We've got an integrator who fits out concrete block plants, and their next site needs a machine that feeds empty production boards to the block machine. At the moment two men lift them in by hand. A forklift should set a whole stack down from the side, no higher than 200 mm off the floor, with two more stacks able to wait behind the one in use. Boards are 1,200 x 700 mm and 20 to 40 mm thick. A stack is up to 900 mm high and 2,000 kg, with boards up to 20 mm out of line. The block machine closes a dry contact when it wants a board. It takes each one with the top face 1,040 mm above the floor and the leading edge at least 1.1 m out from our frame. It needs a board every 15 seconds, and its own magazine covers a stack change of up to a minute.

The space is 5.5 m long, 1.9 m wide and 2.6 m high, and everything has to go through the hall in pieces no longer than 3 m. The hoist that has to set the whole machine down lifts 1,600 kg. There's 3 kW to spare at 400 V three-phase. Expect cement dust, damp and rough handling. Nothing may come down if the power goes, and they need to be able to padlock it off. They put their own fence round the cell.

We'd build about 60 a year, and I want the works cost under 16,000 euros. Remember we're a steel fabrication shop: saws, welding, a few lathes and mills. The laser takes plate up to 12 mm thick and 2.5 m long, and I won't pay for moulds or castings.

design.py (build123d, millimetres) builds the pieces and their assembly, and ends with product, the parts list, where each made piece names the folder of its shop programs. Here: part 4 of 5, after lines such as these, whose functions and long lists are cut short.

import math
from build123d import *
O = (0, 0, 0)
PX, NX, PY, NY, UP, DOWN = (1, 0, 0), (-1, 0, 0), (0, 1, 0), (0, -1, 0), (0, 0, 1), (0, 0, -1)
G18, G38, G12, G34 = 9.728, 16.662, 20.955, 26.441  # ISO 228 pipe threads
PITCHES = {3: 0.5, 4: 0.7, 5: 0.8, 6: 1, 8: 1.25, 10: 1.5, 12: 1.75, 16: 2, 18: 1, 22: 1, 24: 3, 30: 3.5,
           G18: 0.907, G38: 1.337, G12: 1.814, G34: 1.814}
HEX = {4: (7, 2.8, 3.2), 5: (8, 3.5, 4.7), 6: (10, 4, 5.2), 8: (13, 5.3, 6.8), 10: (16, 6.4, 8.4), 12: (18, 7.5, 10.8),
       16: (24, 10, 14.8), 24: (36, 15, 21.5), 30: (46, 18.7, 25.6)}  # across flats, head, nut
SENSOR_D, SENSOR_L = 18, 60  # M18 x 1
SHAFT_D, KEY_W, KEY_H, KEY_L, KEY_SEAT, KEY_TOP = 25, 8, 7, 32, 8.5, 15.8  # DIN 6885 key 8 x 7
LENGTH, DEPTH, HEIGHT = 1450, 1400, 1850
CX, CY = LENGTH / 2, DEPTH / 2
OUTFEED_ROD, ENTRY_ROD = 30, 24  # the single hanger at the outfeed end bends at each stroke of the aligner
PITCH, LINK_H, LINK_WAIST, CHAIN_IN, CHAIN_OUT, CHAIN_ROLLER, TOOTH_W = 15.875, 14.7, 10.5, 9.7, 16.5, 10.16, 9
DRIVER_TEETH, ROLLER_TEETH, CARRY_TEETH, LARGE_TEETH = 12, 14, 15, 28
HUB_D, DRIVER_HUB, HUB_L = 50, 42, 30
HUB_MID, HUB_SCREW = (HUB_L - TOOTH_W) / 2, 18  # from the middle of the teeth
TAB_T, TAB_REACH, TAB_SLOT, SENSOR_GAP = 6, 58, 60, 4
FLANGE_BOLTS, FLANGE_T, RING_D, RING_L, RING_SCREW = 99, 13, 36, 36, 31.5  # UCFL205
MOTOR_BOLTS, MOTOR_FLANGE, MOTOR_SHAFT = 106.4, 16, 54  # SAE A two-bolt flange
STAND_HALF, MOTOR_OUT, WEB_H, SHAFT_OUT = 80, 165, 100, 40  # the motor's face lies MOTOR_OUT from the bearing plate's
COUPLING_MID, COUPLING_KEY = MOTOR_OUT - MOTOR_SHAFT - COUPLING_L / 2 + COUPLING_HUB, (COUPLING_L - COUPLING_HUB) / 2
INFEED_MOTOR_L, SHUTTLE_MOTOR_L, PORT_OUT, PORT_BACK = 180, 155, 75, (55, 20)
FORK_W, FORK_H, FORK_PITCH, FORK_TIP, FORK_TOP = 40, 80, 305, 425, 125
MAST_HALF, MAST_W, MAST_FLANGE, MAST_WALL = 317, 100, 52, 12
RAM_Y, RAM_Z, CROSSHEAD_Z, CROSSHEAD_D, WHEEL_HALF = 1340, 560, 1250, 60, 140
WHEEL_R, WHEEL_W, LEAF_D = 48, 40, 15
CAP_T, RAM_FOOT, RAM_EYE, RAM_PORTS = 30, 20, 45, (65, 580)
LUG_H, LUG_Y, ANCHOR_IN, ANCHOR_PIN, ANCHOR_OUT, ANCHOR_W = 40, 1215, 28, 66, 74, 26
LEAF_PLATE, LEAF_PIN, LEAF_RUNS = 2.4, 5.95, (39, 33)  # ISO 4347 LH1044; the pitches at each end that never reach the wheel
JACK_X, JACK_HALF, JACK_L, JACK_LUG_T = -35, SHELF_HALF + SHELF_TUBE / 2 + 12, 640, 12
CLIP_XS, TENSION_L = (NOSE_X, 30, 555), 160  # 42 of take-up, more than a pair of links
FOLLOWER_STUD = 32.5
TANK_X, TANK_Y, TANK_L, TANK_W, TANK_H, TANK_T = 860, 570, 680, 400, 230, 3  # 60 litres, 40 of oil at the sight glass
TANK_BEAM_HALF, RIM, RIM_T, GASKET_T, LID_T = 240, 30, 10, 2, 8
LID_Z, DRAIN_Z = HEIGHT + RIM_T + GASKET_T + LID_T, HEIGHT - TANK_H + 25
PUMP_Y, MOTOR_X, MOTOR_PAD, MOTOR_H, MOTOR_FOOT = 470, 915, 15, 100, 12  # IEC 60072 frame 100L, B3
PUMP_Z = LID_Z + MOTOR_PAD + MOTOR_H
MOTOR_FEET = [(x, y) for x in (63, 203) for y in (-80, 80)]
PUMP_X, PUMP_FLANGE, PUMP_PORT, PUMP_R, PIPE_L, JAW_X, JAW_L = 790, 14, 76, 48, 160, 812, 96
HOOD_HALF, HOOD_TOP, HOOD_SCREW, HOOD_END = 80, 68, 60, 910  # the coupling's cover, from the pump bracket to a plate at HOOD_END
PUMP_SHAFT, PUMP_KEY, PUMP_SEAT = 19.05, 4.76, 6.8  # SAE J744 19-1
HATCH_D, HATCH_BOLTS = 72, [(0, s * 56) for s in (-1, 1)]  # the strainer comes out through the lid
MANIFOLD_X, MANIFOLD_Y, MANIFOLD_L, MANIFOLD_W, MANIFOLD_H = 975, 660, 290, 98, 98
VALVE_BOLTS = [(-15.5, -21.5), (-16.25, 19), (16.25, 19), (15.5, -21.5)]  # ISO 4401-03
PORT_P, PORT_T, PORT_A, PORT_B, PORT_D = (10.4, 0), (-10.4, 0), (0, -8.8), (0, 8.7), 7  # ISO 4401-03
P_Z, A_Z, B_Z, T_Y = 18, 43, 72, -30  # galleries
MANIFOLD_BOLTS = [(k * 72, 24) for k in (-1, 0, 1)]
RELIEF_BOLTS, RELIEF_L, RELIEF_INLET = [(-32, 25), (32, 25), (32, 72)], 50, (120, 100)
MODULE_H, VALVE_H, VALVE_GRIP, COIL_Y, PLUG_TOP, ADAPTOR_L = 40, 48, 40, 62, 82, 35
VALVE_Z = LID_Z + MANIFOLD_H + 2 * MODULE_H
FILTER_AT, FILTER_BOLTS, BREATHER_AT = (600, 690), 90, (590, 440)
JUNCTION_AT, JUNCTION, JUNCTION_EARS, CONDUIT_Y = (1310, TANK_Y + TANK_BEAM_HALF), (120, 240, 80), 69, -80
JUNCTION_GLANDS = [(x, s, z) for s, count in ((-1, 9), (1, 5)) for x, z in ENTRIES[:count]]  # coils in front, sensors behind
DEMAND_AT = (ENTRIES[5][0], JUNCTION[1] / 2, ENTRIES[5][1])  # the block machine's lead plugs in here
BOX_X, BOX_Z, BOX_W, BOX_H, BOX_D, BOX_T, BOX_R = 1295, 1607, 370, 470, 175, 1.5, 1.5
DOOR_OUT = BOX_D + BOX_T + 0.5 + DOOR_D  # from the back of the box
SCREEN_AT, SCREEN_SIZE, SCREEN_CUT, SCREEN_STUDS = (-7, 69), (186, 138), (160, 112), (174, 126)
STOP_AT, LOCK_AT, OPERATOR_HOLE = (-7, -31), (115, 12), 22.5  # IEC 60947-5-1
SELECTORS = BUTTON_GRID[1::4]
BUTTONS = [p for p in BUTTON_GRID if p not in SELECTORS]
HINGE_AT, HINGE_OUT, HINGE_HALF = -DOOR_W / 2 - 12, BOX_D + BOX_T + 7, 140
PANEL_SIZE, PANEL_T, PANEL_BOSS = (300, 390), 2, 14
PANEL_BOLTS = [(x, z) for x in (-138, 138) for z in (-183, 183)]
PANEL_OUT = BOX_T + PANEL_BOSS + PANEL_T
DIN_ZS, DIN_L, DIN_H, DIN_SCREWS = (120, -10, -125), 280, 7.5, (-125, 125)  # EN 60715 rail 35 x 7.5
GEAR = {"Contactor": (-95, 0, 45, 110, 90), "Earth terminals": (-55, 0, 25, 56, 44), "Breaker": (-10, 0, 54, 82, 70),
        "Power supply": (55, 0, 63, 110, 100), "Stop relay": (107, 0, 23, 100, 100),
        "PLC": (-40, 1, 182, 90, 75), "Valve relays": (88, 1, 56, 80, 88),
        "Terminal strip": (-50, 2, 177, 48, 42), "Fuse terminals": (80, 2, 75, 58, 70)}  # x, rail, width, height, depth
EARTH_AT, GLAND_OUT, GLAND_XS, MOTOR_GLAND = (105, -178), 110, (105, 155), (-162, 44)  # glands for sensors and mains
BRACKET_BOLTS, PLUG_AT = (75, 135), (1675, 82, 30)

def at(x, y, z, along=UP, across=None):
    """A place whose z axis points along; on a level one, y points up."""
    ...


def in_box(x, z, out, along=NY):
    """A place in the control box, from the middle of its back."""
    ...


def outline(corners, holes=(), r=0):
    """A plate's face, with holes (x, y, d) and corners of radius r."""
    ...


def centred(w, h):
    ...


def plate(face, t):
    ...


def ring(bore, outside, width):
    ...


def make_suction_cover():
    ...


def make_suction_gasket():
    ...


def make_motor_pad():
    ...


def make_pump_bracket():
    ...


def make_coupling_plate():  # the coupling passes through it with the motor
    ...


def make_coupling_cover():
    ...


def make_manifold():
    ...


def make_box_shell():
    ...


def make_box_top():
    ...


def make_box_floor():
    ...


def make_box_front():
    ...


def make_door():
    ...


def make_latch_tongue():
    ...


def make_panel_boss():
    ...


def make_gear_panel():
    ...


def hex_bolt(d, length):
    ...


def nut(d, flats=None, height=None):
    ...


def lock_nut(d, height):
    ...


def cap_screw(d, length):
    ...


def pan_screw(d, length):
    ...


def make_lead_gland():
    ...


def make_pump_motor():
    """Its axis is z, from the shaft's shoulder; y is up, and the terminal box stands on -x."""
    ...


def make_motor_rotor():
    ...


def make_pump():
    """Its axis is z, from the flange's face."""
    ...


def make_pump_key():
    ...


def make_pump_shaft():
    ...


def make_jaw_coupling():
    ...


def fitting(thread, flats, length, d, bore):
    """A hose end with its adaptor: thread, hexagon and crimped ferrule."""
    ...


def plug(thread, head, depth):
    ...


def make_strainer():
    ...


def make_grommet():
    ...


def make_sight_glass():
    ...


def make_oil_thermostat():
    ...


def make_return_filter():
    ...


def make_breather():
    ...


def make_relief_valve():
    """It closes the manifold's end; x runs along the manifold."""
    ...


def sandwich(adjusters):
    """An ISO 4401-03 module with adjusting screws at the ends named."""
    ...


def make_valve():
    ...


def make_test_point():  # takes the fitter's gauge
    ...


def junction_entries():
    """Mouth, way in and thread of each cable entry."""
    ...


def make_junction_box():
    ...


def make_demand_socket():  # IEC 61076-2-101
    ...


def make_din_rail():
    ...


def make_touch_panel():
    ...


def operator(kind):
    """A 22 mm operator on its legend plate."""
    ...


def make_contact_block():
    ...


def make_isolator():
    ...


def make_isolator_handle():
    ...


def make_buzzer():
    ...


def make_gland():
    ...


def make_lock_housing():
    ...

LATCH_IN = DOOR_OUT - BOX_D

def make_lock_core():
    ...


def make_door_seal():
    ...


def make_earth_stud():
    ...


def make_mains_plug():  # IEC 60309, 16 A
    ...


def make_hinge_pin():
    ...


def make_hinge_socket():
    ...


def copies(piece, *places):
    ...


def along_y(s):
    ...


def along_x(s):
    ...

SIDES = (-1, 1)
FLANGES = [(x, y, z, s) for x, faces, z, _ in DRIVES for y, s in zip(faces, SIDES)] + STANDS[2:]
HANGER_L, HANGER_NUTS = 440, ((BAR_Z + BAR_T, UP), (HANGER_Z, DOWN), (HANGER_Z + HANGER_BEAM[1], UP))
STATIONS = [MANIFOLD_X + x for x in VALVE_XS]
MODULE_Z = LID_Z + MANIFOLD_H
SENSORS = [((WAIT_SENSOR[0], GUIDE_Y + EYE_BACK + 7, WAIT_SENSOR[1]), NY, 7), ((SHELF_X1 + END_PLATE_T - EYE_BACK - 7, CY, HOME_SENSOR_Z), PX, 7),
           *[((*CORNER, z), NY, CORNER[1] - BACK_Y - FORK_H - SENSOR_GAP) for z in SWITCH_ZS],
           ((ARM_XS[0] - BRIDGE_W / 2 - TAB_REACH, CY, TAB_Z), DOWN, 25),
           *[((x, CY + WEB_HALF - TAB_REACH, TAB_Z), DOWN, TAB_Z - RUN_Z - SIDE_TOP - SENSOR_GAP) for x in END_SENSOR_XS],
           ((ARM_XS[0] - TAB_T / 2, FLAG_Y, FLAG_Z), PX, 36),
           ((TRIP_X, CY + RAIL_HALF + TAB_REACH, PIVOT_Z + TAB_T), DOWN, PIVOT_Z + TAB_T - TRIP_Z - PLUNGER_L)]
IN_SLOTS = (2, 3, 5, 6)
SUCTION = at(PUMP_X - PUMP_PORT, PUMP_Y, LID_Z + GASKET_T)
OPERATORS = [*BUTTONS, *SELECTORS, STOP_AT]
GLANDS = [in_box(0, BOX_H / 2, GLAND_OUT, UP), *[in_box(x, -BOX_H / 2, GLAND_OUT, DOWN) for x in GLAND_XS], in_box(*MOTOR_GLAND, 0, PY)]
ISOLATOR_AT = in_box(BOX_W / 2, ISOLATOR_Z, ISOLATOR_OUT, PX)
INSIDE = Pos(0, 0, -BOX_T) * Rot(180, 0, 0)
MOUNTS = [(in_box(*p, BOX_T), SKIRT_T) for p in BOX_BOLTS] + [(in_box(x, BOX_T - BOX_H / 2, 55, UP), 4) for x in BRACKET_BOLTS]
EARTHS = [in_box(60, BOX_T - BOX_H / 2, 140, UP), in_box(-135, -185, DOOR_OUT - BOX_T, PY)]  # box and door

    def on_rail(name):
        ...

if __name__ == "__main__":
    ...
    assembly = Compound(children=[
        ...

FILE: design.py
        at(TANK_X + TANK_L / 2, TANK_Y, DRAIN_Z, PX) * make_oil_thermostat(),  # Oil thermostat-1
        *copies(make_sight_glass(), *[at(TANK_X + s * TANK_L / 2, TANK_Y, HEIGHT - 70, along_x(s)) for s in SIDES]),  # Sight glass
        *copies(make_motor_pad(), *[at(MOTOR_X, PUMP_Y + y, LID_Z + MOTOR_PAD / 2, PX) for _, y in MOTOR_FEET[:2]]),  # Motor pad
        at(MOTOR_X, PUMP_Y, PUMP_Z, PX) * make_pump_motor(),  # Pump motor-1
        at(MOTOR_X, PUMP_Y, PUMP_Z, PX) * make_motor_rotor(),  # Pump motor shaft-1
        *copies(hex_bolt(10, 25), *[at(MOTOR_X + x, PUMP_Y + y, LID_Z + MOTOR_PAD + MOTOR_FOOT) for x, y in MOTOR_FEET]),  # Foot bolt
        at(PUMP_X, PUMP_Y, PUMP_Z, PX) * make_pump_bracket(),  # Pump bracket-1
        at(HOOD_END, PUMP_Y, PUMP_Z, PX) * make_coupling_plate(),  # Coupling plate-1
        at(PUMP_X, PUMP_Y, PUMP_Z, PX) * make_coupling_cover(),  # Coupling cover-1
        at(PUMP_X, PUMP_Y, PUMP_Z, NX) * make_pump(),  # Pump-1
        at(PUMP_X, PUMP_Y, PUMP_Z, NX) * make_pump_shaft(),  # Pump shaft-1
        at(PUMP_X, PUMP_Y, PUMP_Z, NX) * make_pump_key(),  # Pump key-1
        *copies(cap_screw(10, 25), *[at(PUMP_X - PUMP_FLANGE, PUMP_Y + s * MOTOR_BOLTS / 2, PUMP_Z, NX) for s in SIDES]),  # Pump screw
        at(JAW_X, PUMP_Y, PUMP_Z, PX) * make_jaw_coupling(),  # Jaw coupling-1
        at(PUMP_X - PUMP_PORT, PUMP_Y, PUMP_Z + PUMP_R) * fitting(G12, 27, PIPE_L, 22, 12),  # Pressure pipe-1
        at(PUMP_X - PUMP_PORT, PUMP_Y, PUMP_Z - PUMP_R, DOWN) * make_strainer(),  # Strainer-1
        SUCTION * Pos(0, 0, -GASKET_T) * make_suction_gasket(),  # Suction gasket-1
        SUCTION * make_suction_cover(),  # Suction cover-1
        *copies(hex_bolt(8, 20), *[SUCTION * Pos(x, y, LID_T) for x, y in HATCH_BOLTS]),  # Suction bolt
        SUCTION * make_grommet(),  # Grommet-1
        at(*FILTER_AT, LID_Z) * make_return_filter(),  # Return filter-1
        *copies(hex_bolt(8, 20), *[at(FILTER_AT[0] + s * FILTER_BOLTS / 2, FILTER_AT[1], LID_Z + 10) for s in SIDES]),  # Filter bolt
        at(*BREATHER_AT, LID_Z) * make_breather(),  # Breather-1
        at(MANIFOLD_X, MANIFOLD_Y, LID_Z) * make_manifold(),  # Manifold-1
        *copies(cap_screw(10, 110), *[at(MANIFOLD_X + x, MANIFOLD_Y + y, MODULE_Z) for x, y in MANIFOLD_BOLTS]),  # Manifold bolt
        *copies(plug(G18, 14, 7), *[at(x + PORT_T[0], MANIFOLD_Y - MANIFOLD_W / 2, LID_Z + B_Z, NY) for x in STATIONS]),  # Gallery plug
        *copies(fitting(G38, 22, ADAPTOR_L, 20, 8), *[at(x, MANIFOLD_Y + MANIFOLD_W / 2, LID_Z + z, PY) for x in STATIONS for z in (A_Z, B_Z)]),  # Hose end
        at(MANIFOLD_X + MANIFOLD_L / 2, MANIFOLD_Y + T_Y, LID_Z + B_Z, PX) * fitting(G12, 27, ADAPTOR_L, 24, 12),  # Return end-1
        at(MANIFOLD_X + MANIFOLD_L / 2, MANIFOLD_Y, LID_Z + P_Z, PX) * make_test_point(),  # Test point-1
        at(MANIFOLD_X - MANIFOLD_L / 2, MANIFOLD_Y, LID_Z) * make_relief_valve(),  # Relief valve-1
        *copies(cap_screw(8, 60), *[at(MANIFOLD_X - MANIFOLD_L / 2 - RELIEF_L, MANIFOLD_Y + y, LID_Z + z, NX) for y, z in RELIEF_BOLTS]),  # Relief screw
        at(STATIONS[0], MANIFOLD_Y, MODULE_Z) * sandwich([PY]),  # Reducing module-1
        *copies(sandwich([PY, NY]), *[at(x, MANIFOLD_Y, MODULE_Z) for x in STATIONS[1::2]]),  # Relief module
        at(STATIONS[2], MANIFOLD_Y, MODULE_Z) * sandwich([]),  # Check module-1
        *copies(sandwich([PY, NY]), *[at(x, MANIFOLD_Y, MODULE_Z + MODULE_H) for x in STATIONS[::2]]),  # Throttle module
        *copies(sandwich([]), *[at(x, MANIFOLD_Y, MODULE_Z + MODULE_H) for x in STATIONS[1::2]]),  # Refill module
        *copies(make_valve(), *[at(x, MANIFOLD_Y, VALVE_Z) for x in STATIONS]),  # Valve

        *copies(cap_screw(5, 130), *[at(x + dx, MANIFOLD_Y + dy, VALVE_Z + VALVE_GRIP) for x in STATIONS for dx, dy in VALVE_BOLTS]),  # Valve screw
        at(*JUNCTION_AT, HEIGHT) * make_junction_box(),  # Junction box-1
        *copies(make_lead_gland(), *[at(JUNCTION_AT[0] + x, JUNCTION_AT[1] + s * JUNCTION[1] / 2, HEIGHT + z, along_y(s)) for x, s, z in JUNCTION_GLANDS]),  # Lead gland
        Pos(*JUNCTION_AT, HEIGHT) * at(*DEMAND_AT, PY) * make_demand_socket(),  # Demand socket-1

        in_box(0, 0, 0) * make_box_shell(),  # Box shell-1
        in_box(0, BOX_H / 2 - BOX_T, 0, UP) * make_box_top(),  # Box top-1
        in_box(0, -BOX_H / 2, 0, UP) * make_box_floor(),  # Box floor-1
        in_box(0, 0, BOX_D) * make_box_front(),  # Box front-1
        *copies(make_panel_boss(), *[in_box(*p, BOX_T) for p in PANEL_BOLTS]),  # Panel boss
        in_box(0, 0, PANEL_OUT - PANEL_T) * make_gear_panel(),  # Gear panel-1
        *copies(ring(6.4, 16, 2), *[p for p, _ in MOUNTS]),  # Sealing washer
        *copies(cap_screw(6, 16), *[p * Pos(0, 0, 2) for p, _ in MOUNTS]),  # Mounting screw
        *copies(lock_nut(6, 7), *[p * INSIDE * Pos(0, 0, t) for p, t in MOUNTS]),  # Mounting nut
        *copies(cap_screw(6, 10), *[in_box(*p, PANEL_OUT) for p in PANEL_BOLTS], *[at(JUNCTION_AT[0] + s * JUNCTION_EARS, JUNCTION_AT[1], HEIGHT + 4) for s in SIDES]),  # Box screw
        *copies(make_din_rail(), *[in_box(0, z, PANEL_OUT) for z in DIN_ZS]),  # DIN rail
        *copies(pan_screw(4, 10), *[in_box(x, z, PANEL_OUT + 1) for z in DIN_ZS for x in DIN_SCREWS]),  # Rail screw
        *copies(lock_nut(4, 5), *[in_box(x, z, PANEL_OUT - PANEL_T, PY) for z in DIN_ZS for x in DIN_SCREWS]),  # Rail nut
        ISOLATOR_AT * INSIDE * make_isolator(),  # Isolator-1
        ISOLATOR_AT * make_isolator_handle(),  # Isolator handle-1
        on_rail("Breaker"),  # Breaker-1
        on_rail("Contactor"),  # Contactor-1
        on_rail("Power supply"),  # Power supply-1
        on_rail("Stop relay"),  # Stop relay-1
        on_rail("PLC"),  # PLC-1
        on_rail("Terminal strip"),  # Terminal strip-1
        on_rail("Earth terminals"),  # Earth terminals-1
        on_rail("Fuse terminals"),  # Fuse terminals-1
        on_rail("Valve relays"),  # Valve relays-1
        in_box(*EARTH_AT, PANEL_OUT) * pan_screw(5, 8),  # Earth screw-1
        *copies(make_earth_stud(), *EARTHS),  # Earth stud
        *copies(nut(5), in_box(*EARTH_AT, PANEL_OUT - PANEL_T, PY), *[p * Pos(0, 0, 1) for p in EARTHS]),  # Earth nut
        *copies(make_gland(), *GLANDS, at(JUNCTION_AT[0], JUNCTION_AT[1] + CONDUIT_Y, HEIGHT, DOWN)),  # Gland
        *copies(nut(25, 30, 5), *[p * INSIDE for p in GLANDS]),  # Gland nut
        in_box(0, -BOX_H / 2, GLAND_OUT, DOWN) * make_buzzer(),  # Buzzer-1
        in_box(0, 0, DOOR_OUT) * make_door(),  # Door-1
        in_box(0, 0, DOOR_OUT) * INSIDE * make_door_seal(),  # Door seal-1
        at(*PLUG_AT, NX) * make_mains_plug(),  # Mains plug-1
        *copies(make_hinge_pin(), *[in_box(HINGE_AT, s * HINGE_HALF, HINGE_OUT, UP) for s in SIDES]),  # Hinge pin
        *copies(make_hinge_socket(), *[in_box(HINGE_AT, s * HINGE_HALF, HINGE_OUT, UP) for s in SIDES]),  # Hinge socket
        in_box(*SCREEN_AT, DOOR_OUT) * make_touch_panel(),  # Touch panel-1
        in_box(SCREEN_AT[0], SCREEN_AT[1] + 6, DOOR_OUT + 4.5) * plate(outline(centred(146, 92)), 1),  # Touch screen-1
        *copies(nut(4), *[in_box(SCREEN_AT[0] + x, SCREEN_AT[1] + z, DOOR_OUT) * INSIDE for x, z in centred(*SCREEN_STUDS)]),  # Panel nut
        *copies(operator("button"), *[in_box(*p, DOOR_OUT) for p in BUTTONS]),  # Push button
        *copies(operator("selector"), *[in_box(*p, DOOR_OUT) for p in SELECTORS]),  # Selector
        in_box(*STOP_AT, DOOR_OUT) * operator("mushroom"),  # Stop button-1
        *copies(make_contact_block(), *[in_box(*p, DOOR_OUT) * INSIDE for p in OPERATORS]),  # Contact block
        in_box(*LOCK_AT, DOOR_OUT) * make_lock_housing(),  # Lock housing-1
        in_box(*LOCK_AT, DOOR_OUT) * make_lock_core(),  # Lock core-1
        *copies(nut(22, 27, 5), in_box(*LOCK_AT, DOOR_OUT) * INSIDE, in_box(0, -BOX_H / 2, GLAND_OUT, DOWN) * INSIDE),  # Ring nut
        in_box(*LOCK_AT, BOX_D - 3) * make_latch_tongue(),  # Latch tongue-1
        in_box(*LOCK_AT, BOX_D - 3, PY) * pan_screw(5, 8),  # Latch screw-1
    ])

    BLUE, YELLOW, GREY, BLACK = "#24589c paint", "#d9992a paint", "#b3ada8 paint", "blackened steel"
    S235, S355, C45, DC01 = "mild steel S235", "structural steel S355", "steel C45", "steel DC01"
    MADE = [
        (S235, BLUE, "Front sill, Rear sill, End sill, Floor tie, Outfeed post, Post, Post cap, Front rail, Rear rail, Rail sleeve, Cross rail, Tank beam, "
                     "Upright, Anchor pad, Hanger beam, Front skirt, Rear skirt, End skirt, Jack lug, Pedestal, Pedestal cap, Lift stop, Box bracket, "
                     "Sole plate, Track plate, Take-up lug, Wear bar, Track brace, Bearing stand, Near strip, Far strip, Fish plate, Conveyor tie, "
                     "Tower tie, Roller bracket, Low bracket, Roller tube, Roller hub, Tower hub, Inner guide, Outer guide, Guide rib, Mast foot, Mast head, Stile, "
                     "Top stile, Carriage beam, Backing plate, Shelf rail, Shelf leg, Shelf tie, Shelf lip, End plate, Shelf lug, "
                     "Shelf roller, Tank shell, Tank end, Baffle, Tank rim, Cover web, Infeed motor plate, Drive cover, Axle washer, Chain case, "
                     "Case end, Rib foot, Eye tab, Mast tab, Fence, Fence wing"),
        (S355, BLUE, "Chain rail, Mast track, Fork, Fork beam, Cheek, Chain lug, Stub axle, Shelf bar"),
        (C45, BLUE, "Crosshead, Chain wheel"),
        (S235, YELLOW, "Near rail, Far rail, Keeper, Outfeed bar, Entry bar, End tie, Nose plate, Tail plate, Tension block, Chain clip, "
                       "Nose cap, Motor web, Motor plate, Shuttle side, Shuttle tube, Pusher stop, Chain dog, Pusher, Knuckle, Arm, Arm gusset, "
                       "Pivot block, Aligner bar, Bar end, Trunnion, Bar boss, Finger, Clevis lug, Aligner flag, Sensor tab, Slotted tab, "
                       "Rail bridge, Arm knee, Skid, Nose ledge"),
        (S235, "#3a3f45 paint", "Tank lid, Motor pad, Pump bracket, Coupling plate, Coupling cover, Suction cover"),
        (C45, BLACK, "Infeed shaft, Head shaft, Conveyor axle, Tower axle, Shelf axle, Nose axle, Guide roller, Pusher pin, "
                     "Clevis pin, Manifold"),
        (DC01, GREY, "Box shell, Box top, Box floor, Box front, Door"),
        (S235, GREY, "Panel boss"),
        ("galvanised steel DX51D", "zinc steel", "Gear panel, Latch tongue, Mast shim"),
        ("phosphor bronze", "bronze", "Pivot bush, Thrust pad, Slider"),
        ("rubber NBR", "black rubber", "Finger pad, Tank gasket, Suction gasket"),
    ]
    SAME_AS = {"Infeed motor plate": "Motor plate", "Eye tab": "Sensor tab", "Mast tab": "Slotted tab"}  # painted with another weldment
    # Screws are class 8.8 or better; set screws, and all without a lock nut, are fitted with medium thread lock.
    STANDARD = {
        "Hub screw": "ISO4026 M8x10", "Ring screw": "ISO4026 M6x6", "Crosshead screw": "ISO4026 M12x16", "Flange bolt": "ISO4017 M12x30",
        "Flange washer": "ISO7089 M12", "Tension nut": "ISO4032 M12", "Tie bolt": "ISO4017 M10x20", "Follower nut": "ISO4035 M16x1.5",
        "Mounting screw": "ISO4762 M6x16", "Mounting nut": "ISO7040 M6", "Rail nut": "ISO10511 M4",
        "Motor screw": "ISO4762 M12x30", "Tail bolt": "ISO4017 M16x90", "Tail nut": "ISO4032 M16", "Anchor nut": "ISO4032 M16",
        "Roller inner ring": "BEARING 6205", "Roller outer ring": "BEARING 6205", "Shelf inner ring": "BEARING 6004",
        "Shelf outer ring": "BEARING 6004", "Axle bolt": "ISO4017 M12x25", "Rib washer": "ISO7089 M10", "Rib bolt": "ISO4017 M10x25",
        "Sill bolt": "ISO4017 M10x20", "Mast bolt": "ISO4017 M10x80", "Pad screw": "ISO4762 M10x30", "Barrel screw": "ISO4762 M12x40",
        "Shelf screw": "ISO4762 M6x16", "Jack rod": f"ROD M24x{JACK_L}", "Jack nut": "ISO4032 M24", "Leg washer": "ISO7089 M8",
        "Leg bolt": "ISO4017 M8x16", "Post bolt": "ISO4017 M10x20", "Tension bolt": f"ISO4017 M12x{TENSION_L}", "Nose screw": "ISO4762 M12x30",
        "Hanger rod": f"ROD M{ENTRY_ROD}x{HANGER_L}", "Hanger nut": f"ISO4032 M{ENTRY_ROD}", "E-clip": "DIN6799 12", "Block screw": "ISO4762 M10x55",
        "Fence bolt": "ISO4017 M10x25", "Tank bolt": "ISO4017 M8x20", "Lid bolt": "ISO4017 M8x20", "Foot bolt": "ISO4017 M10x25",
        "Pump screw": "ISO4762 M10x25", "Filter bolt": "ISO4017 M8x20", "Manifold bolt": "ISO4762 M10x110", "Relief screw": "ISO4762 M8x60",
        "Box screw": "ISO4762 M6x10", "Skirt screw": "ISO4762 M5x10", "Rail screw": "ISO7045 M4x10", "Earth screw": "ISO7045 M5x8",
        "Earth nut": "ISO4032 M5", "Panel nut": "ISO4032 M4", "Latch screw": "ISO7045 M5x8", "Take-up screw": "ISO4762 M8x40",
        "Cover screw": "ISO4762 M5x12", "Anchor clip": "DIN6799 4", "Link clip": "DIN6799 4", "Slider screw": "ISO4762 M8x40", "Rail bolt": "ISO4017 M8x10",
        "Drop bolt": "ISO4017 M8x80", "Drop nut": "ISO4032 M8", "Suction bolt": "ISO4017 M8x20", "Lead gland": "GLAND M12",
    }
    PAINTED_OVER = {"Axle bolt": BLUE, "Post bolt": BLUE, "Jack nut": BLUE, "Tail bolt": BLUE, "Shelf screw": BLUE, "Tension bolt": YELLOW,
                    "Tension nut": YELLOW, "Tie bolt": YELLOW, "Nose screw": YELLOW, "Jack rod": BLACK, "Hanger rod": BLACK, "Hanger nut": BLACK, "Block screw": BLACK,
                    "Rail bolt": YELLOW, "Drop bolt": BLACK, "Drop nut": BLACK}

    def thread(d, start, end, male=False, pitch=None):
        return {"male": male, "d": d, "pitch": pitch or PITCHES[d], "from": start, "to": end}

    def stud(d, length, pitch=None):
        return thread(d, O, (0, 0, -length), True, pitch)

    def unit(name, grams, *threads, finish=BLACK, material="steel"):
        return {"bought": name, "grams": grams, "finish": finish, "material": material, "threads": list(threads)}

    def electric(name, grams, *threads, finish="light grey plastic"):
        return unit(name, grams, *threads, finish=finish, material="PC V0")

    def hub_thread(d, z=HUB_SCREW):
        return thread(8, (0, d / 2, z), (0, KEY_TOP, z))

    INFEED_MOTOR = "hydraulic orbital motor OMP 315, 315 cm3, 300 N m"
    SHUTTLE_MOTOR = "hydraulic orbital motor OMP 160, 160 cm3, 240 N m"
    LIFT_CYLINDER = "hydraulic cylinder, 80 bore, 45 rod, 460 stroke, 120 bar, with load-holding valve"
    ALIGNER_CYLINDER = "hydraulic cylinder, 40 bore, 22 rod, 40 stroke, 25 bar"
    PUMP_MOTOR, PUMP = "induction motor IEC 100L B3, 400 V 3 kW, 1420 rpm", "gear pump 6.5 cm3, 200 bar, SAE A flange"
    FLANGE_UNIT, LIFT_ROLLER = "flange ball bearing unit UCFL205", "sealed double-row ball bearing 3206-2RS 30x62x23.8"
    TOWER_ROLLER = "sealed ball bearing 6305-2RS 25x62x17"
    WHEEL_ROLLER, LEAF_CHAIN = "sealed sheave roller bearing NNF5006-2LS 30x55x34", "leaf chain LH1044, 113 pitches, 67 kN"
    TAIL_IDLER, NOSE_IDLER = f"idler sprocket 10B-1, {CARRY_TEETH} teeth, with ball bearing", "idler sprocket 10B-1, 28 teeth, with ball bearing"
    FOLLOWER, HINGE, LOCK = "cam follower needle bearing KR35-PP", "weld-on lift-off hinge 10 x 50", "quarter-turn cabinet lock 22, double-bit insert"
    IRON, ZINC = "#55565a paint", "zinc steel"
    UNITS = {
        "Infeed sprocket": unit(f"sprocket 10B-1, {CARRY_TEETH} teeth, hardened, bore 25 with keyway", 480, hub_thread(HUB_D)),
        "Driver sprocket": unit(f"sprocket 10B-1, {DRIVER_TEETH} teeth, hardened, bore 25 with keyway", 290, hub_thread(DRIVER_HUB)),
        "Coupling": unit("jaw coupling size 38, 325 N m, steel hubs bored 25, with spider", 2900, *[hub_thread(70, s * COUPLING_KEY) for s in SIDES]),
        "Head sprocket": unit("sprocket 10B-1, 28 teeth, hardened, bore 25 with keyway", 1260, hub_thread(HUB_D), finish=YELLOW),
        "Sprocket head": unit(f"weld-in double sprocket head 10B, {ROLLER_TEETH} teeth, for 89 tube", 1500, material=S355),
        "Key": unit("parallel key DIN 6885 A 8x7x32", 14),
        "Circlip": unit("retaining ring DIN 471 30x1.5", 4, material="spring steel") | {"flexible": True},
        "Flange housing": unit(FLANGE_UNIT, 520, finish=IRON, material="cast iron"),
        "Flange ring": unit(FLANGE_UNIT, 130, thread(6, (0, RING_D / 2, RING_SCREW), (0, SHAFT_D / 2, RING_SCREW))),
        "Infeed motor": unit(INFEED_MOTOR, 6600), "Infeed motor shaft": unit(INFEED_MOTOR, 320),
        "Shuttle motor": unit(SHUTTLE_MOTOR, 5900, finish=YELLOW), "Shuttle motor shaft": unit(SHUTTLE_MOTOR, 320),
        "Tail sprocket": unit(TAIL_IDLER, 330), "Tail sleeve": unit(TAIL_IDLER, 70),
        "Nose sprocket": unit(NOSE_IDLER, 1050, finish=YELLOW), "Nose sleeve": unit(NOSE_IDLER, 250),
        "Carrying chain": unit("roller chain 10B-1, 76 links", 1140), "Coupling chain": unit("roller chain 10B-1, 42 links", 630),
        "Roller chain": unit("roller chain 10B-1, 58 links", 870),
        "Shuttle chain": unit("roller chain 10B-1, 304 links", 4580, finish="#a8782c paint"),
        "Lift inner ring": unit(LIFT_ROLLER, 100), "Lift outer ring": unit(LIFT_ROLLER, 180),
        "Tower inner ring": unit(TOWER_ROLLER, 80), "Tower outer ring": unit(TOWER_ROLLER, 150),
        "Wheel inner ring": unit(WHEEL_ROLLER, 140), "Wheel outer ring": unit(WHEEL_ROLLER, 210),
        "Leaf chain": unit(LEAF_CHAIN, 1200), "Leaf chain end": unit(LEAF_CHAIN, 1000), "Anchor pin": unit("hardened anchor pin for leaf chain LH1044", 8),
        "Pad shim": unit("shim pack 11x40x2, in leaves of 0.5", 18), "Tail collar": unit("spacer sleeve 16.2x30x14", 55),
        "Shelf washer": unit("washer DIN 7349 6.4x17x3", 4.6, finish=BLUE),
        "Outfeed hanger rod": unit(f"threaded rod DIN 976 M{OUTFEED_ROD}x{HANGER_L}, 8.8", 2050, stud(OUTFEED_ROD, HANGER_L)),
        "Outfeed hanger nut": unit(f"hexagon nut ISO 4032 M{OUTFEED_ROD}", 230, thread(OUTFEED_ROD, O, (0, 0, HEX[OUTFEED_ROD][2]))),
        "Lift barrel": unit(LIFT_CYLINDER, 15500, finish=BLUE),
        "Lift rod": unit(LIFT_CYLINDER, 11500, thread(12, (0, 0, CROSSHEAD_Z - RAM_Z + RAM_EYE), (0, 0, CROSSHEAD_Z - RAM_Z + CROSSHEAD_D / 2)), finish="chrome"),
        "Chain anchor": unit("anchor bolt M16 for leaf chain LH1044", 220, thread(16, (0, 0, 40), (0, 0, -ANCHOR_IN), True)),
        "Buffer": unit("rubber buffer 28 x 20, M8 stud", 25, stud(8, 14), finish="black rubber", material="rubber NR"),
        "Follower stud": unit(FOLLOWER, 95, thread(16, (0, 0, 17 - FOLLOWER_STUD), (0, 0, -FOLLOWER_STUD), True, 1.5)), "Follower roller": unit(FOLLOWER, 70),
        "Aligner barrel": unit(ALIGNER_CYLINDER, 1700, finish=YELLOW), "Aligner rod": unit(ALIGNER_CYLINDER, 1600, finish=YELLOW),
        "Roller spacer": unit("spacer ring 25x33x4", 11), "Shelf spacer": unit("spacer ring 20x26x3.7", 6),
        "Follower washer": unit("spacer ring 16.2x30x6", 24, finish=ZINC), "Connecting link": unit("connecting link 10B-1 with two extended pins", 14),
        "Photo eye": unit("photoelectric sensor M18 with background suppression, 24 V PNP, with M12 plug", 60, stud(SENSOR_D, SENSOR_L - 10),
                          finish="nickel", material="brass C360"),
        "Sensor": unit("inductive proximity sensor M18, 8 mm, 24 V PNP, with M12 plug", 60, stud(SENSOR_D, SENSOR_L - 10), finish="nickel", material="brass C360"),
        "Trip switch": unit("plunger limit switch M18, positive opening, 8 overtravel, 24 V 3 A, with M12 plug", 70, stud(SENSOR_D, SENSOR_L - 10),
                            finish="nickel", material="brass C360"),
        "Oil thermostat": unit("temperature switch G1/2, opens at 65 C, 24 V, with M12 plug", 90, stud(G12, 10), finish="brass", material="brass C360"),
        "Sensor nut": unit("sensor lock nut M18x1", 8, thread(SENSOR_D, O, (0, 0, 4)), finish=ZINC),
        "Drain plug": unit("sealing plug G1/2", 40, stud(G12, 10), finish=ZINC),
        "Sight glass": unit("oil sight glass G1/2", 30, stud(G12, 10), finish=ZINC),
        "Gallery plug": unit("sealing plug G1/8", 8, stud(G18, 7), finish=ZINC),
        "Pump motor": unit(PUMP_MOTOR, 28000, finish="#35566e paint", material="cast iron"), "Pump motor shaft": unit(PUMP_MOTOR, 7000),
        "Pump": unit(PUMP, 4200, *[thread(G12, (0, s * PUMP_R, PUMP_PORT), (0, s * (PUMP_R - 18), PUMP_PORT)) for s in SIDES], finish="#8a8482 paint", material="cast iron"),
        "Pump shaft": unit(PUMP, 180), "Pump key": unit("square key 3/16 x 1 inch", 4),
        "Jaw coupling": unit("jaw coupling, bores 19.05 and 28, with spider", 3400, thread(8, (0, 35, 18), (0, PUMP_SHAFT / 2, 18)),
                             thread(8, (0, 35, JAW_L - 12), (0, 17.3, JAW_L - 12)), finish="#4d4038 paint", material="cast iron"),
        "Pressure pipe": unit("standpipe hose end G1/2", 380, stud(G12, 12), finish=ZINC),
        "Strainer": unit("suction strainer 149 um on its pipe, G1/2", 600, stud(G12, 12), finish=ZINC),
        "Grommet": unit("grommet 22 x 32", 8, finish="black rubber", material="rubber NBR"),
        "Return filter": unit("tank-top return filter 10 um", 900, finish=IRON, material="aluminium A380"),
        "Breather": unit("filler breather 40 um with dipstick, G3/4", 170, stud(G34, 12), finish=ZINC),
        "Hose end": unit("hose end with adaptor G3/8", 100, stud(G38, 12), finish=ZINC),
        "Return end": unit("hose end with adaptor G1/2", 130, stud(G12, 12), finish=ZINC),
        "Test point": unit("pressure test coupling with cap, G1/2", 130, stud(G12, 12), finish=ZINC),
        "Relief valve": unit("solenoid unloading relief valve 120 bar, 24 V 30 W", 5500, finish=IRON),
        "Reducing module": unit("sandwich reducing valve ISO 4401-03", 1300, finish=IRON),
        "Relief module": unit("sandwich cross-port relief valve ISO 4401-03", 1400, finish=IRON),
        "Check module": unit("sandwich pilot check valve ISO 4401-03", 1200, finish=IRON),
        "Throttle module": unit("sandwich flow regulator ISO 4401-03", 1300, finish=IRON),
        "Refill module": unit("sandwich anti-cavitation check valve ISO 4401-03", 1100, finish=IRON),
        "Valve": unit("solenoid valve 4/3 ISO 4401-03, 24 V 30 W, with suppressor plugs", 2000, finish=IRON),
        "Valve screw": unit("valve stack bolt M5x130, 12.9", 21, thread(5, (0, 0, -108), (0, 0, -130), True)),
        "Junction box": electric("junction box IP65 240 x 120 x 80 with 34 terminals", 950,
                                 *[thread(d, p, Vector(p) + Vector(way) * 14, pitch=1.5) for p, way, d in junction_entries()]),
        "Demand socket": unit("panel socket M12, 4 poles, with cap", 20, stud(12, 8, 1.5), finish="nickel", material="brass C360"),
        "DIN rail": unit("mounting rail EN 60715 35x7.5", 100, finish=ZINC),
        "Isolator": electric("panel isolator switch with terminal shrouds, 3 poles and N, 400 V 25 A", 200, thread(22, O, (0, 0, 18))),
        "Isolator handle": electric("padlockable isolator handle 22", 70, stud(22, 16), finish="#d0303c plastic"),
        "Breaker": electric("circuit breaker, 3 poles, 400 V D10", 330),
        "Contactor": electric("contactor 400 V 12 A with overload relay, 24 V coil", 520),
        "Power supply": electric("power supply 400 V to 24 V 10 A, fused", 1000), "Stop relay": electric("two-channel safety relay 24 V", 200),
        "PLC": electric("PLC 24 V, 24 inputs, 16 outputs", 650, finish="dark grey plastic"), "Terminal strip": electric("34 terminal blocks 2.5 mm2", 280),
        "Earth terminals": electric("four earth terminal blocks 4 mm2", 80), "Valve relays": electric("nine interface relays, 24 V 6 A", 320),
        "Fuse terminals": electric("twelve fuse terminal blocks with fast 2 A fuses", 200),
        "Gland": unit("cable gland M25", 20, stud(25, 10, 1.5), finish="black plastic", material="PA6"),
        "Gland nut": unit("gland lock nut M25", 3, thread(25, O, (0, 0, 5), pitch=1.5), finish="black plastic", material="PA6"),
        "Buzzer": electric("lamp and buzzer 22, 24 V", 25, stud(22, 16), finish="black plastic"),
        "Hinge pin": unit(HINGE, 22, finish=GREY, material=S235), "Hinge socket": unit(HINGE, 16, finish=GREY, material=S235),
        "Touch panel": electric("touch panel 7 inch, 24 V 6 W", 520, *[thread(4, (*p, 0), (*p, -8), True) for p in centred(*SCREEN_STUDS)], finish="#2c2d30 plastic"),
        "Touch screen": electric("touch panel 7 inch, 24 V 6 W", 30, finish="#85858f plastic"),
        "Push button": electric("push button 22", 20, stud(22, 16), finish="#2f5546 plastic"),
        "Selector": electric("selector switch 22", 22, stud(22, 16), finish="black plastic"),
        "Stop button": electric("emergency stop button 22, mushroom head", 35, stud(22, 16), finish="#d0303c plastic"),
        "Contact block": electric("contact block with collar, two contacts", 25, thread(22, O, (0, 0, 18)), finish="black plastic"),
        "Lock housing": unit(LOCK, 35, stud(22, 13), finish="chrome", material="zinc"),
        "Lock core": unit(LOCK, 35, thread(5, (0, 0, -LATCH_IN - 2.8), (0, 0, 7.2 - LATCH_IN)), finish="chrome", material="zinc"),
        "Door seal": unit("self-adhesive EPDM foam strip 8 x 18", 25, finish="black rubber", material="foam"),
        "Mains plug": unit("mains plug IEC 60309, 400 V 16 A, 3P+N+E", 180, finish="#9c4526 plastic", material="PA6"),
        "Earth stud": unit("weld stud ISO 13918 M5x10", 2, thread(5, (0, 0, 1), (0, 0, 10), True), finish="copper", material=S235),
        "Sealing washer": unit("bonded sealing washer 6.4x16, EPDM", 2, finish=ZINC),
        "Ring nut": unit("panel nut M22x1", 9, thread(22, O, (0, 0, 5)), finish=ZINC),
    }

    TAPPED = {
        "Pedestal cap": [thread(16, (s * WHEEL_HALF, WHEEL_R, CAP_T), (s * WHEEL_HALF, WHEEL_R, 0)) for s in SIDES],
        "Chain lug": [thread(16, *[(0, s * LUG_H / 2, RAM_Y - WHEEL_R - LUG_Y) for s in SIDES])],
        **{name: [thread(SENSOR_D, O, (0, 0, TAB_T))] for name in ("Sensor tab", "Eye tab")},
    }

    def named(text):
        """'Post-1..2, Fork-3' gives Post-1, Post-2 and Fork-3."""
        names = []
        for item in text.split(", "):
            piece, _, numbers = item.rpartition("-")
            first, _, last = numbers.partition("..")
            names += [f"{piece}-{k}" for k in range(int(first), int(last or first) + 1)] if piece else [item]
        return names

    def join(these, those, how="weld"):
        """Each of these to each of those; welds are MAG fillets."""
        return [[a, b, how] for a in named(these) for b in named(those)]

    def in_turn(these, those, how="weld"):
        """Those are shared out in order among these."""
        a, b = named(these), named(those)
        return [[a[k * len(a) // len(b)], name, how] for k, name in enumerate(b)]

    def hinge(name, on, place, axis, **more):
        return {"name": name, "type": "hinge", "on": on, "moves": name, "at": place, "axis": axis, **more}

    def slide(name, on, place, axis, travel):
        return {"name": name, "type": "slide", "on": on, "moves": name, "at": place, "axis": axis, "range": travel}

    def put(text, way=UP, travel=150):
        return {"put": named(text), "from": way, "travel": travel}

    def each(text, way=UP, travel=150):
        return [put(item, way, travel) for item in text.split(", ")]

    def carried(text, *moves):
        return {"put": named(text), "path": list(moves)}

    def closed_in_place(text):
        return {"put": named(text), "in_place": "wound"}

    def group(name, *steps):
        return {"group": name, "steps": list(steps)}

    def bearing_fitting(kind, k, way, spacer=None):
        return [put(f"{kind} inner ring-{k}, {kind} outer ring-{k}", way), put(spacer or f"{kind} spacer-{k}", way)]

    def roller_steps(k):
        near, far, shaft, kind, n = ((f"Roller hub-{k}", f"Sprocket head-{k}", f"Conveyor axle-{k}", "Roller", 2 * k) if k <= 8 else
                                     (f"Tower hub-{2 * k - 17}", f"Tower hub-{2 * k - 16}", f"Tower axle-{k - 8}", "Tower", 2 * k - 16))
        return group(f"roller {k}", put(f"Roller tube-{k}"), put(near, NY), put(far, PY), put(shaft, NY, 900),
                     *bearing_fitting(kind, n - 1, NY, f"Roller spacer-{2 * k - 1}"), *bearing_fitting(kind, n, PY, f"Roller spacer-{2 * k}"))

    def roller_fitting(k):
        return [roller_steps(k), put(f"@roller {k}"), *each(f"Axle washer-{k}, Axle bolt-{k}", NY, 50)]

    def shelf_roller_fitting(k):
        ends = ((2 * k - 1, NY), (2 * k, PY))
        return [group(f"shelf roller {k}", put(f"Shelf roller-{k}"), put(f"Shelf axle-{k}", NY, 700),
                      *flat(bearing_fitting("Shelf", j, way) for j, way in ends)),
                put(f"@shelf roller {k}"), *each(f"Shelf washer-{k}, Shelf screw-{k}", NY, 80)]

    def wheel_fitting(wheel, kind, k, way):
        return [group(f"{wheel.lower()} {k}", put(f"{wheel}-{k}"), put(f"{kind} inner ring-{k}, {kind} outer ring-{k}", way, 60)),
                put(f"@{wheel.lower()} {k}", way, 60), put(f"Circlip-{k + 4 * (kind == 'Wheel')}", way, 30)]

    def tail_fitting(k):
        return [put(f"Tail sprocket-{k}, Tail sleeve-{k}"), *each(f"Tail collar-{2 * k - 1}, Tail bolt-{k}", NY, 100),
                *each(f"Tail collar-{2 * k}, Tail nut-{k}", PY, 45), put(f"Take-up screw-{2 * k - 1}..{2 * k}", PX, 40)]

    def flange_fitting(k):
        return [carried(f"Flange {name}-{2 * k - 1}..{2 * k}", (0, FLANGES[k - 1][3] * 40, 0), (0, 0, 150)) for name in ("washer", "bolt")]

    def sensor_fitting(k):
        way = SENSORS[k - 1][1]
        back, name = [-v for v in way], named("Photo eye-1..2, Sensor-1..2, Photo eye-3, Sensor-3..5, Trip switch-1")[k - 1]
        front = [put(f"Sensor nut-{n}", way, 40) for n, j in enumerate(IN_SLOTS, len(SENSORS) + 1) if j == k - 1]
        return [put(name, back, 45), put(f"Sensor nut-{k}", back, 60), *front]

    def flat(lists):
        return [item for items in lists for item in items]

    SHUTTLE = named("Shuttle side-1..2, Shuttle tube-1..2, Pusher stop-1, Chain dog-1..2, Follower stud-1..4, "
                    "Follower washer-1..4, Follower nut-1..4, Slider-1..4, Slider screw-1..4, Pusher pin-1, E-clip-3..4")
    ORDER = [
        *each("Front sill-1, End sill-1..2, Floor tie-1..2, Rear sill-1, Sole plate-1, Tower tie-1..2, Roller bracket-17..18, Low bracket-1..2, Lift stop-1..2"),
        *flat([group(f"track {k}", put(f"Wear bar-{k}"), put(f"Chain rail-{k}"), *each(f"Track plate-{2 * k - 1}, Take-up lug-{2 * k - 1}", NY),
                     *each(f"Track plate-{2 * k}, Take-up lug-{2 * k}", PY)), put(f"@track {k}")] for k in range(1, 5)),
        put("Bearing stand-1..4"), *each("Cover web-1..2, Infeed motor plate-1", PY),
        *each("Pedestal-1, Pedestal cap-1, Outfeed post-1, Post-1..3, Track brace-1, Upright-1..2, Anchor pad-1, Cross rail-3"),
        put("Jack lug-1..2", NX), *each("Hanger beam-1..2, Cross rail-1..2, Front rail-1, Rear rail-1, Rail sleeve-1..4, Tank beam-1..2, Post cap-1..4", UP, 450),
        put("End skirt-1", NX), put("End skirt-2", PX), put("Front skirt-1", NY), put("Box bracket-1", NY), put("Post bolt-1..4", NY),
        *roller_fitting(9), *roller_fitting(10),
        *flat(tail_fitting(k) for k in range(1, 5)),
        group("infeed shaft", put("Infeed shaft-1"), put("Key-2..3"), put("Infeed sprocket-2", NY, 400), put("Infeed sprocket-3", PY, 450),
              put("Flange housing-5, Flange ring-5", NY, 400), put("Flange housing-6, Flange ring-6", PY, 400), put("Key-1, Key-4..5"),
              put("Infeed sprocket-1", NY), *each("Infeed sprocket-4, Driver sprocket-1", PY, 250), put("Hub screw-1..5")),
        put("@infeed shaft", (0.7071, 0, 0.7071)),
        put("Flange housing-1, Flange ring-1", NY, 60), carried("Flange housing-2, Flange ring-2", (0, 95, 0), (0, 0, 150)), *flat(flange_fitting(k) for k in (1, 2, 5, 6)),
        put("Ring screw-1..2, Ring screw-5..6", UP, 12), put("Key-6", UP, 15), put("Coupling-1", PY, 200),
        group("infeed motor", put("Infeed motor-1, Infeed motor shaft-1"), put("Key-7")), put("@infeed motor", PY), put("Motor screw-1..2", PY, 200),
        put("Hub screw-6..7", UP, 30), closed_in_place("Carrying chain-1..4"),

        group("carriage", *each("Fork-2, Fork beam-2..3, Fork-1, Fork-3, Fork beam-1, Fork beam-4, Chain lug-1..2"), put("Cheek-1..2", PY),
              *each("Carriage beam-1, Stile-1..2, Top stile-1"), put("Backing plate-1", UP, 1100), put("Stub axle-1..2", NX), put("Stub axle-3..4", PX),
              *flat(wheel_fitting("Guide roller", "Lift", k, way) for k, way in ((1, NX), (2, NX), (3, PX), (4, PX))),
              *each("Pad shim-1..2, Thrust pad-1..2, Pad screw-1..2", NX), *each("Pad shim-3..4, Thrust pad-3..4, Pad screw-3..4", PX)),
        carried("@carriage", (0, 0, 105), (0, -1600, 0)),
        *flat([group(f"mast {k}", put(f"Mast track-{k}"), put(f"Mast foot-{k}", DOWN), put(f"Mast head-{k}"),
                     *[put("Mast tab-1..2", NX), *sensor_fitting(3), *sensor_fitting(4)] * (k == 1)),
               carried(f"@mast {k}", (s * 70, 0, 0), (0, 400, 0))] for k, s in ((1, -1), (2, 1))),
        put("Sill bolt-1..4", UP, 40), *each("Mast shim-1..2, Mast shim-3..4", PY), put("Mast bolt-1..4"),
        group("ram", put("Lift barrel-1, Lift rod-1"), put("Crosshead-1", PX, 300), put("Crosshead screw-1"),
              *wheel_fitting("Chain wheel", "Wheel", 1, NX), *wheel_fitting("Chain wheel", "Wheel", 2, PX)),
        put("@ram", PY, 200), put("Barrel screw-1..4", UP, 60), *each("Rear skirt-1, Skirt screw-1..5", PY),
        *flat([group(f"anchor {k}", put(f"Chain anchor-{k}"), put(f"Anchor nut-{k}", DOWN)), put(f"@anchor {k}", UP, 50)] for k in range(1, 5)),
        closed_in_place("Leaf chain-1..2, Leaf chain end-1..2"), put("Anchor pin-1..4", PX, 40), put("Anchor clip-1..4", UP, 30),

        group("shelf", *each("Shelf leg-1..2, Shelf tie-1, Shelf rail-1..2, Shelf tie-2, Shelf lip-1, Shelf bar-1, Shelf lug-1..6"), put("End plate-1", PX), put("Eye tab-2", NX),
              put("Jack rod-1", NY), put("Jack rod-2", PY), put("Jack nut-3..4", DOWN, 300), *flat(shelf_roller_fitting(k) for k in (1, 2, 3)), *sensor_fitting(2)),
        carried("@shelf", (0, 0, 260), (900, 0, 0), (0, -1300, 0)), put("Jack nut-1..2", DOWN, 240), *each("Leg washer-1..4, Leg bolt-1..4", PX, 80),

        group("shuttle", put("Shuttle side-1"), put("Shuttle tube-1..2, Pusher stop-1", PY), *each("Shuttle side-2, Chain dog-2", PY), put("Chain dog-1", NY),
              group("pusher", put("Pusher-1"), put("Knuckle-1..2")), put("@pusher"), put("Pusher pin-1", NY, 350), put("E-clip-3..4", UP, 40),
              *flat([*each(f"Slider-{k}, Slider screw-{k}, Follower washer-{k}", way), put(f"Follower stud-{k}, Follower roller-{k}", way)]
                    for k, way in ((1, NY), (2, NY), (3, PY), (4, PY))),
              *[carried(f"Follower nut-{ks}", (0, y, 0), (0, 0, 100)) for ks, y in (("1..2", 40), ("3..4", -40))]),
        *[group(f"bar end {k}", put(f"Bar end-{k}"), put(f"Trunnion-{k}", way)) for k, way in ((1, NX), (2, PX))],
        group("aligner", put("Aligner bar-1"), put("@bar end 1", NX), put("@bar end 2", PX), *each("Finger-1..2, Drop nut-1, Drop bolt-1", DOWN),
              put("Bar boss-1..2", NY), put("Clevis lug-1..2, Aligner flag-1"), put("Finger pad-1..2", PY),
              *flat([group(f"block {k}", put(f"Pivot block-{k}"), put(f"Pivot bush-{k}", along_x(-s))), put(f"@block {k}", along_x(s))] for k, s in ((1, -1), (2, 1)))),
        group("fence", put("Fence-1"), put("Fence wing-1", PX)),
        group("head shaft", put("Head shaft-1"), put("Key-8..9"), put("Head sprocket-1", NY), put("Head sprocket-2", PY, 200), put("Hub screw-8..9")),
        group("nose axle", put("Nose axle-1"), put("Nose sprocket-1, Nose sleeve-1", NY), put("Nose sprocket-2, Nose sleeve-2", PY)),
        group("shuttle motor", put("Shuttle motor-1, Shuttle motor shaft-1"), put("Key-11")),
        group("transfer frame", put("Near rail-1"), put("Keeper-1", PY), put("Outfeed bar-1, Entry bar-1, Rail bridge-1..2", PY),
              group("far rail", put("Far rail-1"), put("Keeper-2", NY), put("Clevis lug-3..4, Slotted tab-1..2", NY)), put("@far rail", PY),
              put("Nose plate-1, Tail plate-1, Arm-1..2, Chain clip-3", NY), put("Nose plate-2, Tail plate-2, Arm-3..4, Chain clip-4, Sensor tab-3, Skid-1", PY),
              put("Tension block-1, Chain clip-1, Arm gusset-1, Arm knee-1..2", NY), put("Tension block-2, Chain clip-2, Motor web-1..2, Arm knee-3..4", PY),
              put("Nose ledge-1", NY), put("Nose ledge-2, Motor plate-1", PY), put("Sensor tab-1..2"), put("Rail bolt-1..2", NY), *sensor_fitting(6), *sensor_fitting(7),
              put("End tie-2", PX, 350), put("Buffer-2", NX, 40), put("@shuttle", NX, 2200), put("End tie-1", NX, 450), put("Buffer-1", PX, 40),
              put("Tie bolt-1..2", NY), put("Tie bolt-3..4", PY),
              put("@head shaft", (0.7071, 0, 0.7071)), put("Flange housing-3, Flange ring-3", NY), carried("Flange housing-4, Flange ring-4", (0, 95, 0), (0, 0, 150)),
              *flange_fitting(3), *flange_fitting(4), put("Ring screw-3..4", UP, 12), put("Key-10", UP, 15), *each("Coupling-2, @shuttle motor, Motor screw-3..4", PY, 200),
              put("Hub screw-10..11", UP, 30), put("@nose axle", NX, 250), *each("Nose cap-1, Nose screw-1", NY), *each("Nose cap-2, Nose screw-2", PY),
              *each("Tension nut-1..2, Tension bolt-1..2", PX), carried("Aligner barrel-1, Aligner rod-1", (0, 0, -4), (0, -650, 0)),
              *each("@aligner, Block screw-1..4", NY), put("Clevis pin-1", NX, 60), carried("Clevis pin-2", (-60, 0, 0), (0, -80, 0), (0, 0, 200)), put("E-clip-1..2", NY, 30), *each("@fence, Fence bolt-1..4", PY),
              *flat(sensor_fitting(k) for k in (5, 8, 9))),
        carried("@transfer frame", (0, 0, 120), (-2500, 0, 0)),
        put("Outfeed hanger nut-1, Hanger nut-1..2"), put("Outfeed hanger nut-2, Hanger nut-3..4", DOWN),
        put("Outfeed hanger rod-1", UP, 750), put("Hanger rod-1..2", DOWN, 450) | {"aside": {name: (-400, 0, 0) for name in SHUTTLE + named("Pusher-1, Knuckle-1..2, Follower roller-1..4")}},
        carried("Outfeed hanger nut-3", (0, 0, 80), (100, 0, 0), (0, 0, 400)), carried("Hanger nut-5..6", (0, 0, 80), (-100, 100, 0), (0, 0, 400)),
        closed_in_place("Shuttle chain-1..2"), put("Connecting link-1", NY, 60), put("Connecting link-2", PY, 60), put("Link clip-1..4", DOWN, 30),

        group("conveyor", *each("Near strip-1, Far strip-1, Conveyor tie-1..8, Roller bracket-1..16, Fish plate-1..2"),
              *flat(roller_fitting(k) for k in range(1, 9)), closed_in_place("Roller chain-1..7"),
              group("side guide", put("Inner guide-1"), put("Outer guide-1", PX), *each("Chain case-1, Chain case-2, Guide rib-1..7", PY),
                    put("Rib foot-1..7", DOWN), put("Case end-1", PX), put("Eye tab-1", NX), *sensor_fitting(1)),
              *each("@side guide, Rib washer-1..14, Rib bolt-1..14", UP, 400)),
        put("@conveyor", PX, 300), put("Sill bolt-5..6"), closed_in_place("Coupling chain-1"), *each("Drive cover-1, Cover screw-1..4"),

        group("tank", put("Tank shell-1"), put("Baffle-1", UP, 300), put("Tank end-1", NX), put("Tank end-2", PX), put("Tank rim-1"),
              put("Drain plug-1, Sight glass-1", NX), put("Oil thermostat-1, Sight glass-2", PX)),
        *each("@tank, Tank bolt-1..4, Tank gasket-1", UP, 300),
        group("power unit", put("Tank lid-1"), put("Motor pad-1..2, Pump bracket-1, Coupling plate-1"),
              group("manifold", put("Manifold-1"), put("Gallery plug-1..4", NY), *[put(f"Hose end-{k}", PY) for k in range(1, 9)], put("Return end-1", PX), put("Test point-1", PX),
                    *each("Relief valve-1, Relief screw-1..3", NX), put("Reducing module-1, Relief module-1..2, Check module-1"),
                    *each("Throttle module-1..2, Refill module-1..2, Valve-1..4, Valve screw-1..16")),
              group("suction pipe", put("Suction cover-1"), put("Grommet-1"), put("Strainer-1", DOWN)), *each("Suction gasket-1, @suction pipe, Suction bolt-1..2", UP, 450),
              group("pump", put("Pump-1, Pump shaft-1"), put("Pump key-1")), put("@pump", NX) | {"aside": {"Strainer-1": (0, 0, -16)}}, put("Pump screw-1..2", NX),
              group("pump motor", put("Pump motor-1, Pump motor shaft-1"), put("Key-12"), put("Jaw coupling-1", NX), put("Hub screw-13")),
              put("@pump motor", PX, 400), carried("Foot bolt-1, Foot bolt-3", (0, 0, 30), (0, -200, 0)), carried("Foot bolt-2, Foot bolt-4", (0, 0, 30), (0, 200, 0)), *each("Hub screw-12, Coupling cover-1, Cover screw-5..8, Pressure pipe-1, Breather-1"),
              put("@manifold", PY), *each("Manifold bolt-1..3, Return filter-1, Filter bolt-1..2", UP, 300)),
        put("@power unit", UP, 300), put("Lid bolt-1..14", UP, 400),
        group("junction box", put("Junction box-1"), put("Lead gland-1..9", NY), put("Lead gland-10..14, Demand socket-1", PY), put("Gland-5", DOWN)), *each("@junction box, Box screw-5..6"),

        group("gear panel", put("Gear panel-1"), *each("DIN rail-1..3, Rail screw-1..6, Earth screw-1", NY),
              put("Earth nut-1, Rail nut-1..6", PY), *[put(f"{name}-1", NY) for name in GEAR]),
        group("door", put("Door-1"), put("Hinge socket-1..2", NX), *each("Earth stud-2, Earth nut-3", PY),
              put("Touch panel-1, Touch screen-1", NY), put("Panel nut-1..4", PY),
              put("Push button-1..6, Selector-1..2, Stop button-1", NY), put("Contact block-1..9", PY), put("Lock housing-1, Lock core-1", NY),
              *each("Door seal-1, Ring nut-1, Latch tongue-1, Latch screw-1", PY)),
        group("box", put("Box shell-1"), put("Panel boss-1..4", NY, 200), put("Box floor-1", DOWN), *each("Earth stud-1, Box top-1", UP, 500),
              *each("Box front-1, Hinge pin-1..2", NY), carried("Earth nut-2", (0, 0, 100), (0, -200, 0)),
              put("Gland-1"), carried("Gland nut-1", (0, 0, -100), (0, -200, 0)), put("Gland-2..3, Buzzer-1", DOWN), put("Gland-4", PY),
              carried("Gland nut-2..3, Ring nut-2", (0, 0, 60), (-40, 0, 0), (0, -200, 0)), carried("Gland nut-4", (0, -40, 0), (60, 0, 0), (0, -200, 0))),
        put("@box", NY, 250), *each("Sealing washer-1..4, Mounting screw-1..4", NY, 250), *each("Sealing washer-5..6, Mounting screw-5..6", UP, 30),
        carried("Mounting nut-1..4", (0, 150, 0), (0, 0, 500)), put("Mounting nut-5..6", DOWN, 30),
        *each("@gear panel, Box screw-1..4", NY, 250), put("Isolator handle-1", PX), carried("Isolator-1", (-30, 0, 0), (0, -200, 0)),
        carried("@door", (0, 0, 19), (-6.5, 0, 0), (0, -200, 0)), put("Mains plug-1"),
    ]

    def laid(d, *corners, last="frame", swap=None):
        """A lead that runs straight from corner to corner, bent at four diameters; from corner swap on it lies on the body last."""
        points = [Vector(c) for c in corners]
        ways = [(b - a).normalized() for a, b in zip(points, points[1:])]
        through = [["frame", points[0], ways[0]]]
        for k, (p, before, after) in enumerate(zip(points[1:], ways, ways[1:]), 1):
            reach, body = 4 * d * math.tan(math.radians(before.get_angle(after)) / 2), last if swap and k >= swap else "frame"
            through += [[body, p - before * reach, before], [body, p + after * reach, after]]
        return {"d": d, "finish": "black rubber", "through": through + [[last, points[-1], ways[-1]]]}

    def hung(d, leaves, arrives, *corners, last="frame"):
        """A hose that hangs in a free curve through the points."""
        points = [Vector(c) for c in corners]
        ways = [leaves, *[((b - a).normalized() + (c - b).normalized()).normalized() for a, b, c in zip(points, points[1:], points[2:])], arrives]
        return {"d": d, "finish": "black rubber", "through": [[last if p is points[-1] else "frame", p, w] for p, w in zip(points, ways)]}

    def lift_chain(x):
        fixed, moving = (ANCHOR_PIN + n * PITCH for n in LEAF_RUNS)
        return {"d": LEAF_D, "finish": BLACK, "through": [
            ["frame", (x, RAM_Y + WHEEL_R, RAM_Z + fixed), UP], ["ram", (x, RAM_Y + WHEEL_R, CROSSHEAD_Z), UP],
            ["ram", (x, RAM_Y, CROSSHEAD_Z + WHEEL_R), NY], ["ram", (x, RAM_Y - WHEEL_R, CROSSHEAD_Z), DOWN],
            ["lift", (x, RAM_Y - WHEEL_R, FORK_TOP + LUG_H + moving), DOWN]]}

    def port(station, z, out=0):
        return (STATIONS[station], MANIFOLD_Y + MANIFOLD_W / 2 + ADAPTOR_L + out, LID_Z + z)

    def to_mast(station, z, k):
        """From a valve round the carriage's way, to the back of the entry-side track."""
        height, x, y = 1750 - 40 * k, CX + MAST_HALF + 12 + 19 * (k // 2), DEPTH - 12 - 20 * (k % 2)
        return [port(station, z), port(station, z, 170), (1355, 1100, height), (1335, 1310, height), (x, y, height), (x, y, 1240 if k == 0 else 850)]

    def motor_port(x, face, length, z, side, k, out=0):
        return (x + side * (PORT_OUT + out), face + MOTOR_OUT + length - PORT_BACK[k], z)

    def over(place, z):
        return (place * Pos(0, 0, z)).position

    def box_point(x, z, out):
        return in_box(x, z, out).position

    def terminal(name, side, dx=0, away=0):
        """A point on the upper (1) or lower (-1) terminal row of a unit on the rails."""
        x, row, _, h, _ = GEAR[name]
        return box_point(x + dx, DIN_ZS[row] + side * (h / 2 + away), WIRE_OUT)

    def link(a, a_side, a_dx, b, b_side, b_dx, z, d=3):
        """Wires between two units, along the height z."""
        p, q = terminal(a, a_side, a_dx), terminal(b, b_side, b_dx)
        return laid(d, p, (p.X, p.Y, BOX_Z + z), (q.X, q.Y, BOX_Z + z), q)

    def sensor_plug(k, out=0):
        place, way, ahead = SENSORS[k]
        return Vector(place) + Vector(way) * (ahead - SENSOR_L - out)

    def into_box(k):
        """Through the sensor gland, to the terminals."""
        x, out = GLAND_XS[0] + 6 * math.cos(k * 1.25), GLAND_OUT + 6 * math.sin(k * 1.25)
        return [box_point(x, -BOX_H / 2 - 55, out), box_point(x, -194, out), terminal("Terminal strip", -1, 40 + 7 * k, 45), terminal("Terminal strip", -1, 40 + 7 * k)]

    def up_the_post(k):
        x, y = LENGTH + 4, 45 + 8 * k
        return [(LENGTH + 14 + 8 * k, 200, FLOOR), (x, y, FLOOR), (x, y, 1270), (x + 2, -20, 1275), *into_box(k)]

    def junction_entry(k, out=0):
        mouth, way, _ = junction_entries()[k]
        return Vector(*JUNCTION_AT, HEIGHT) + Vector(mouth) + Vector(way) * (14 - out)
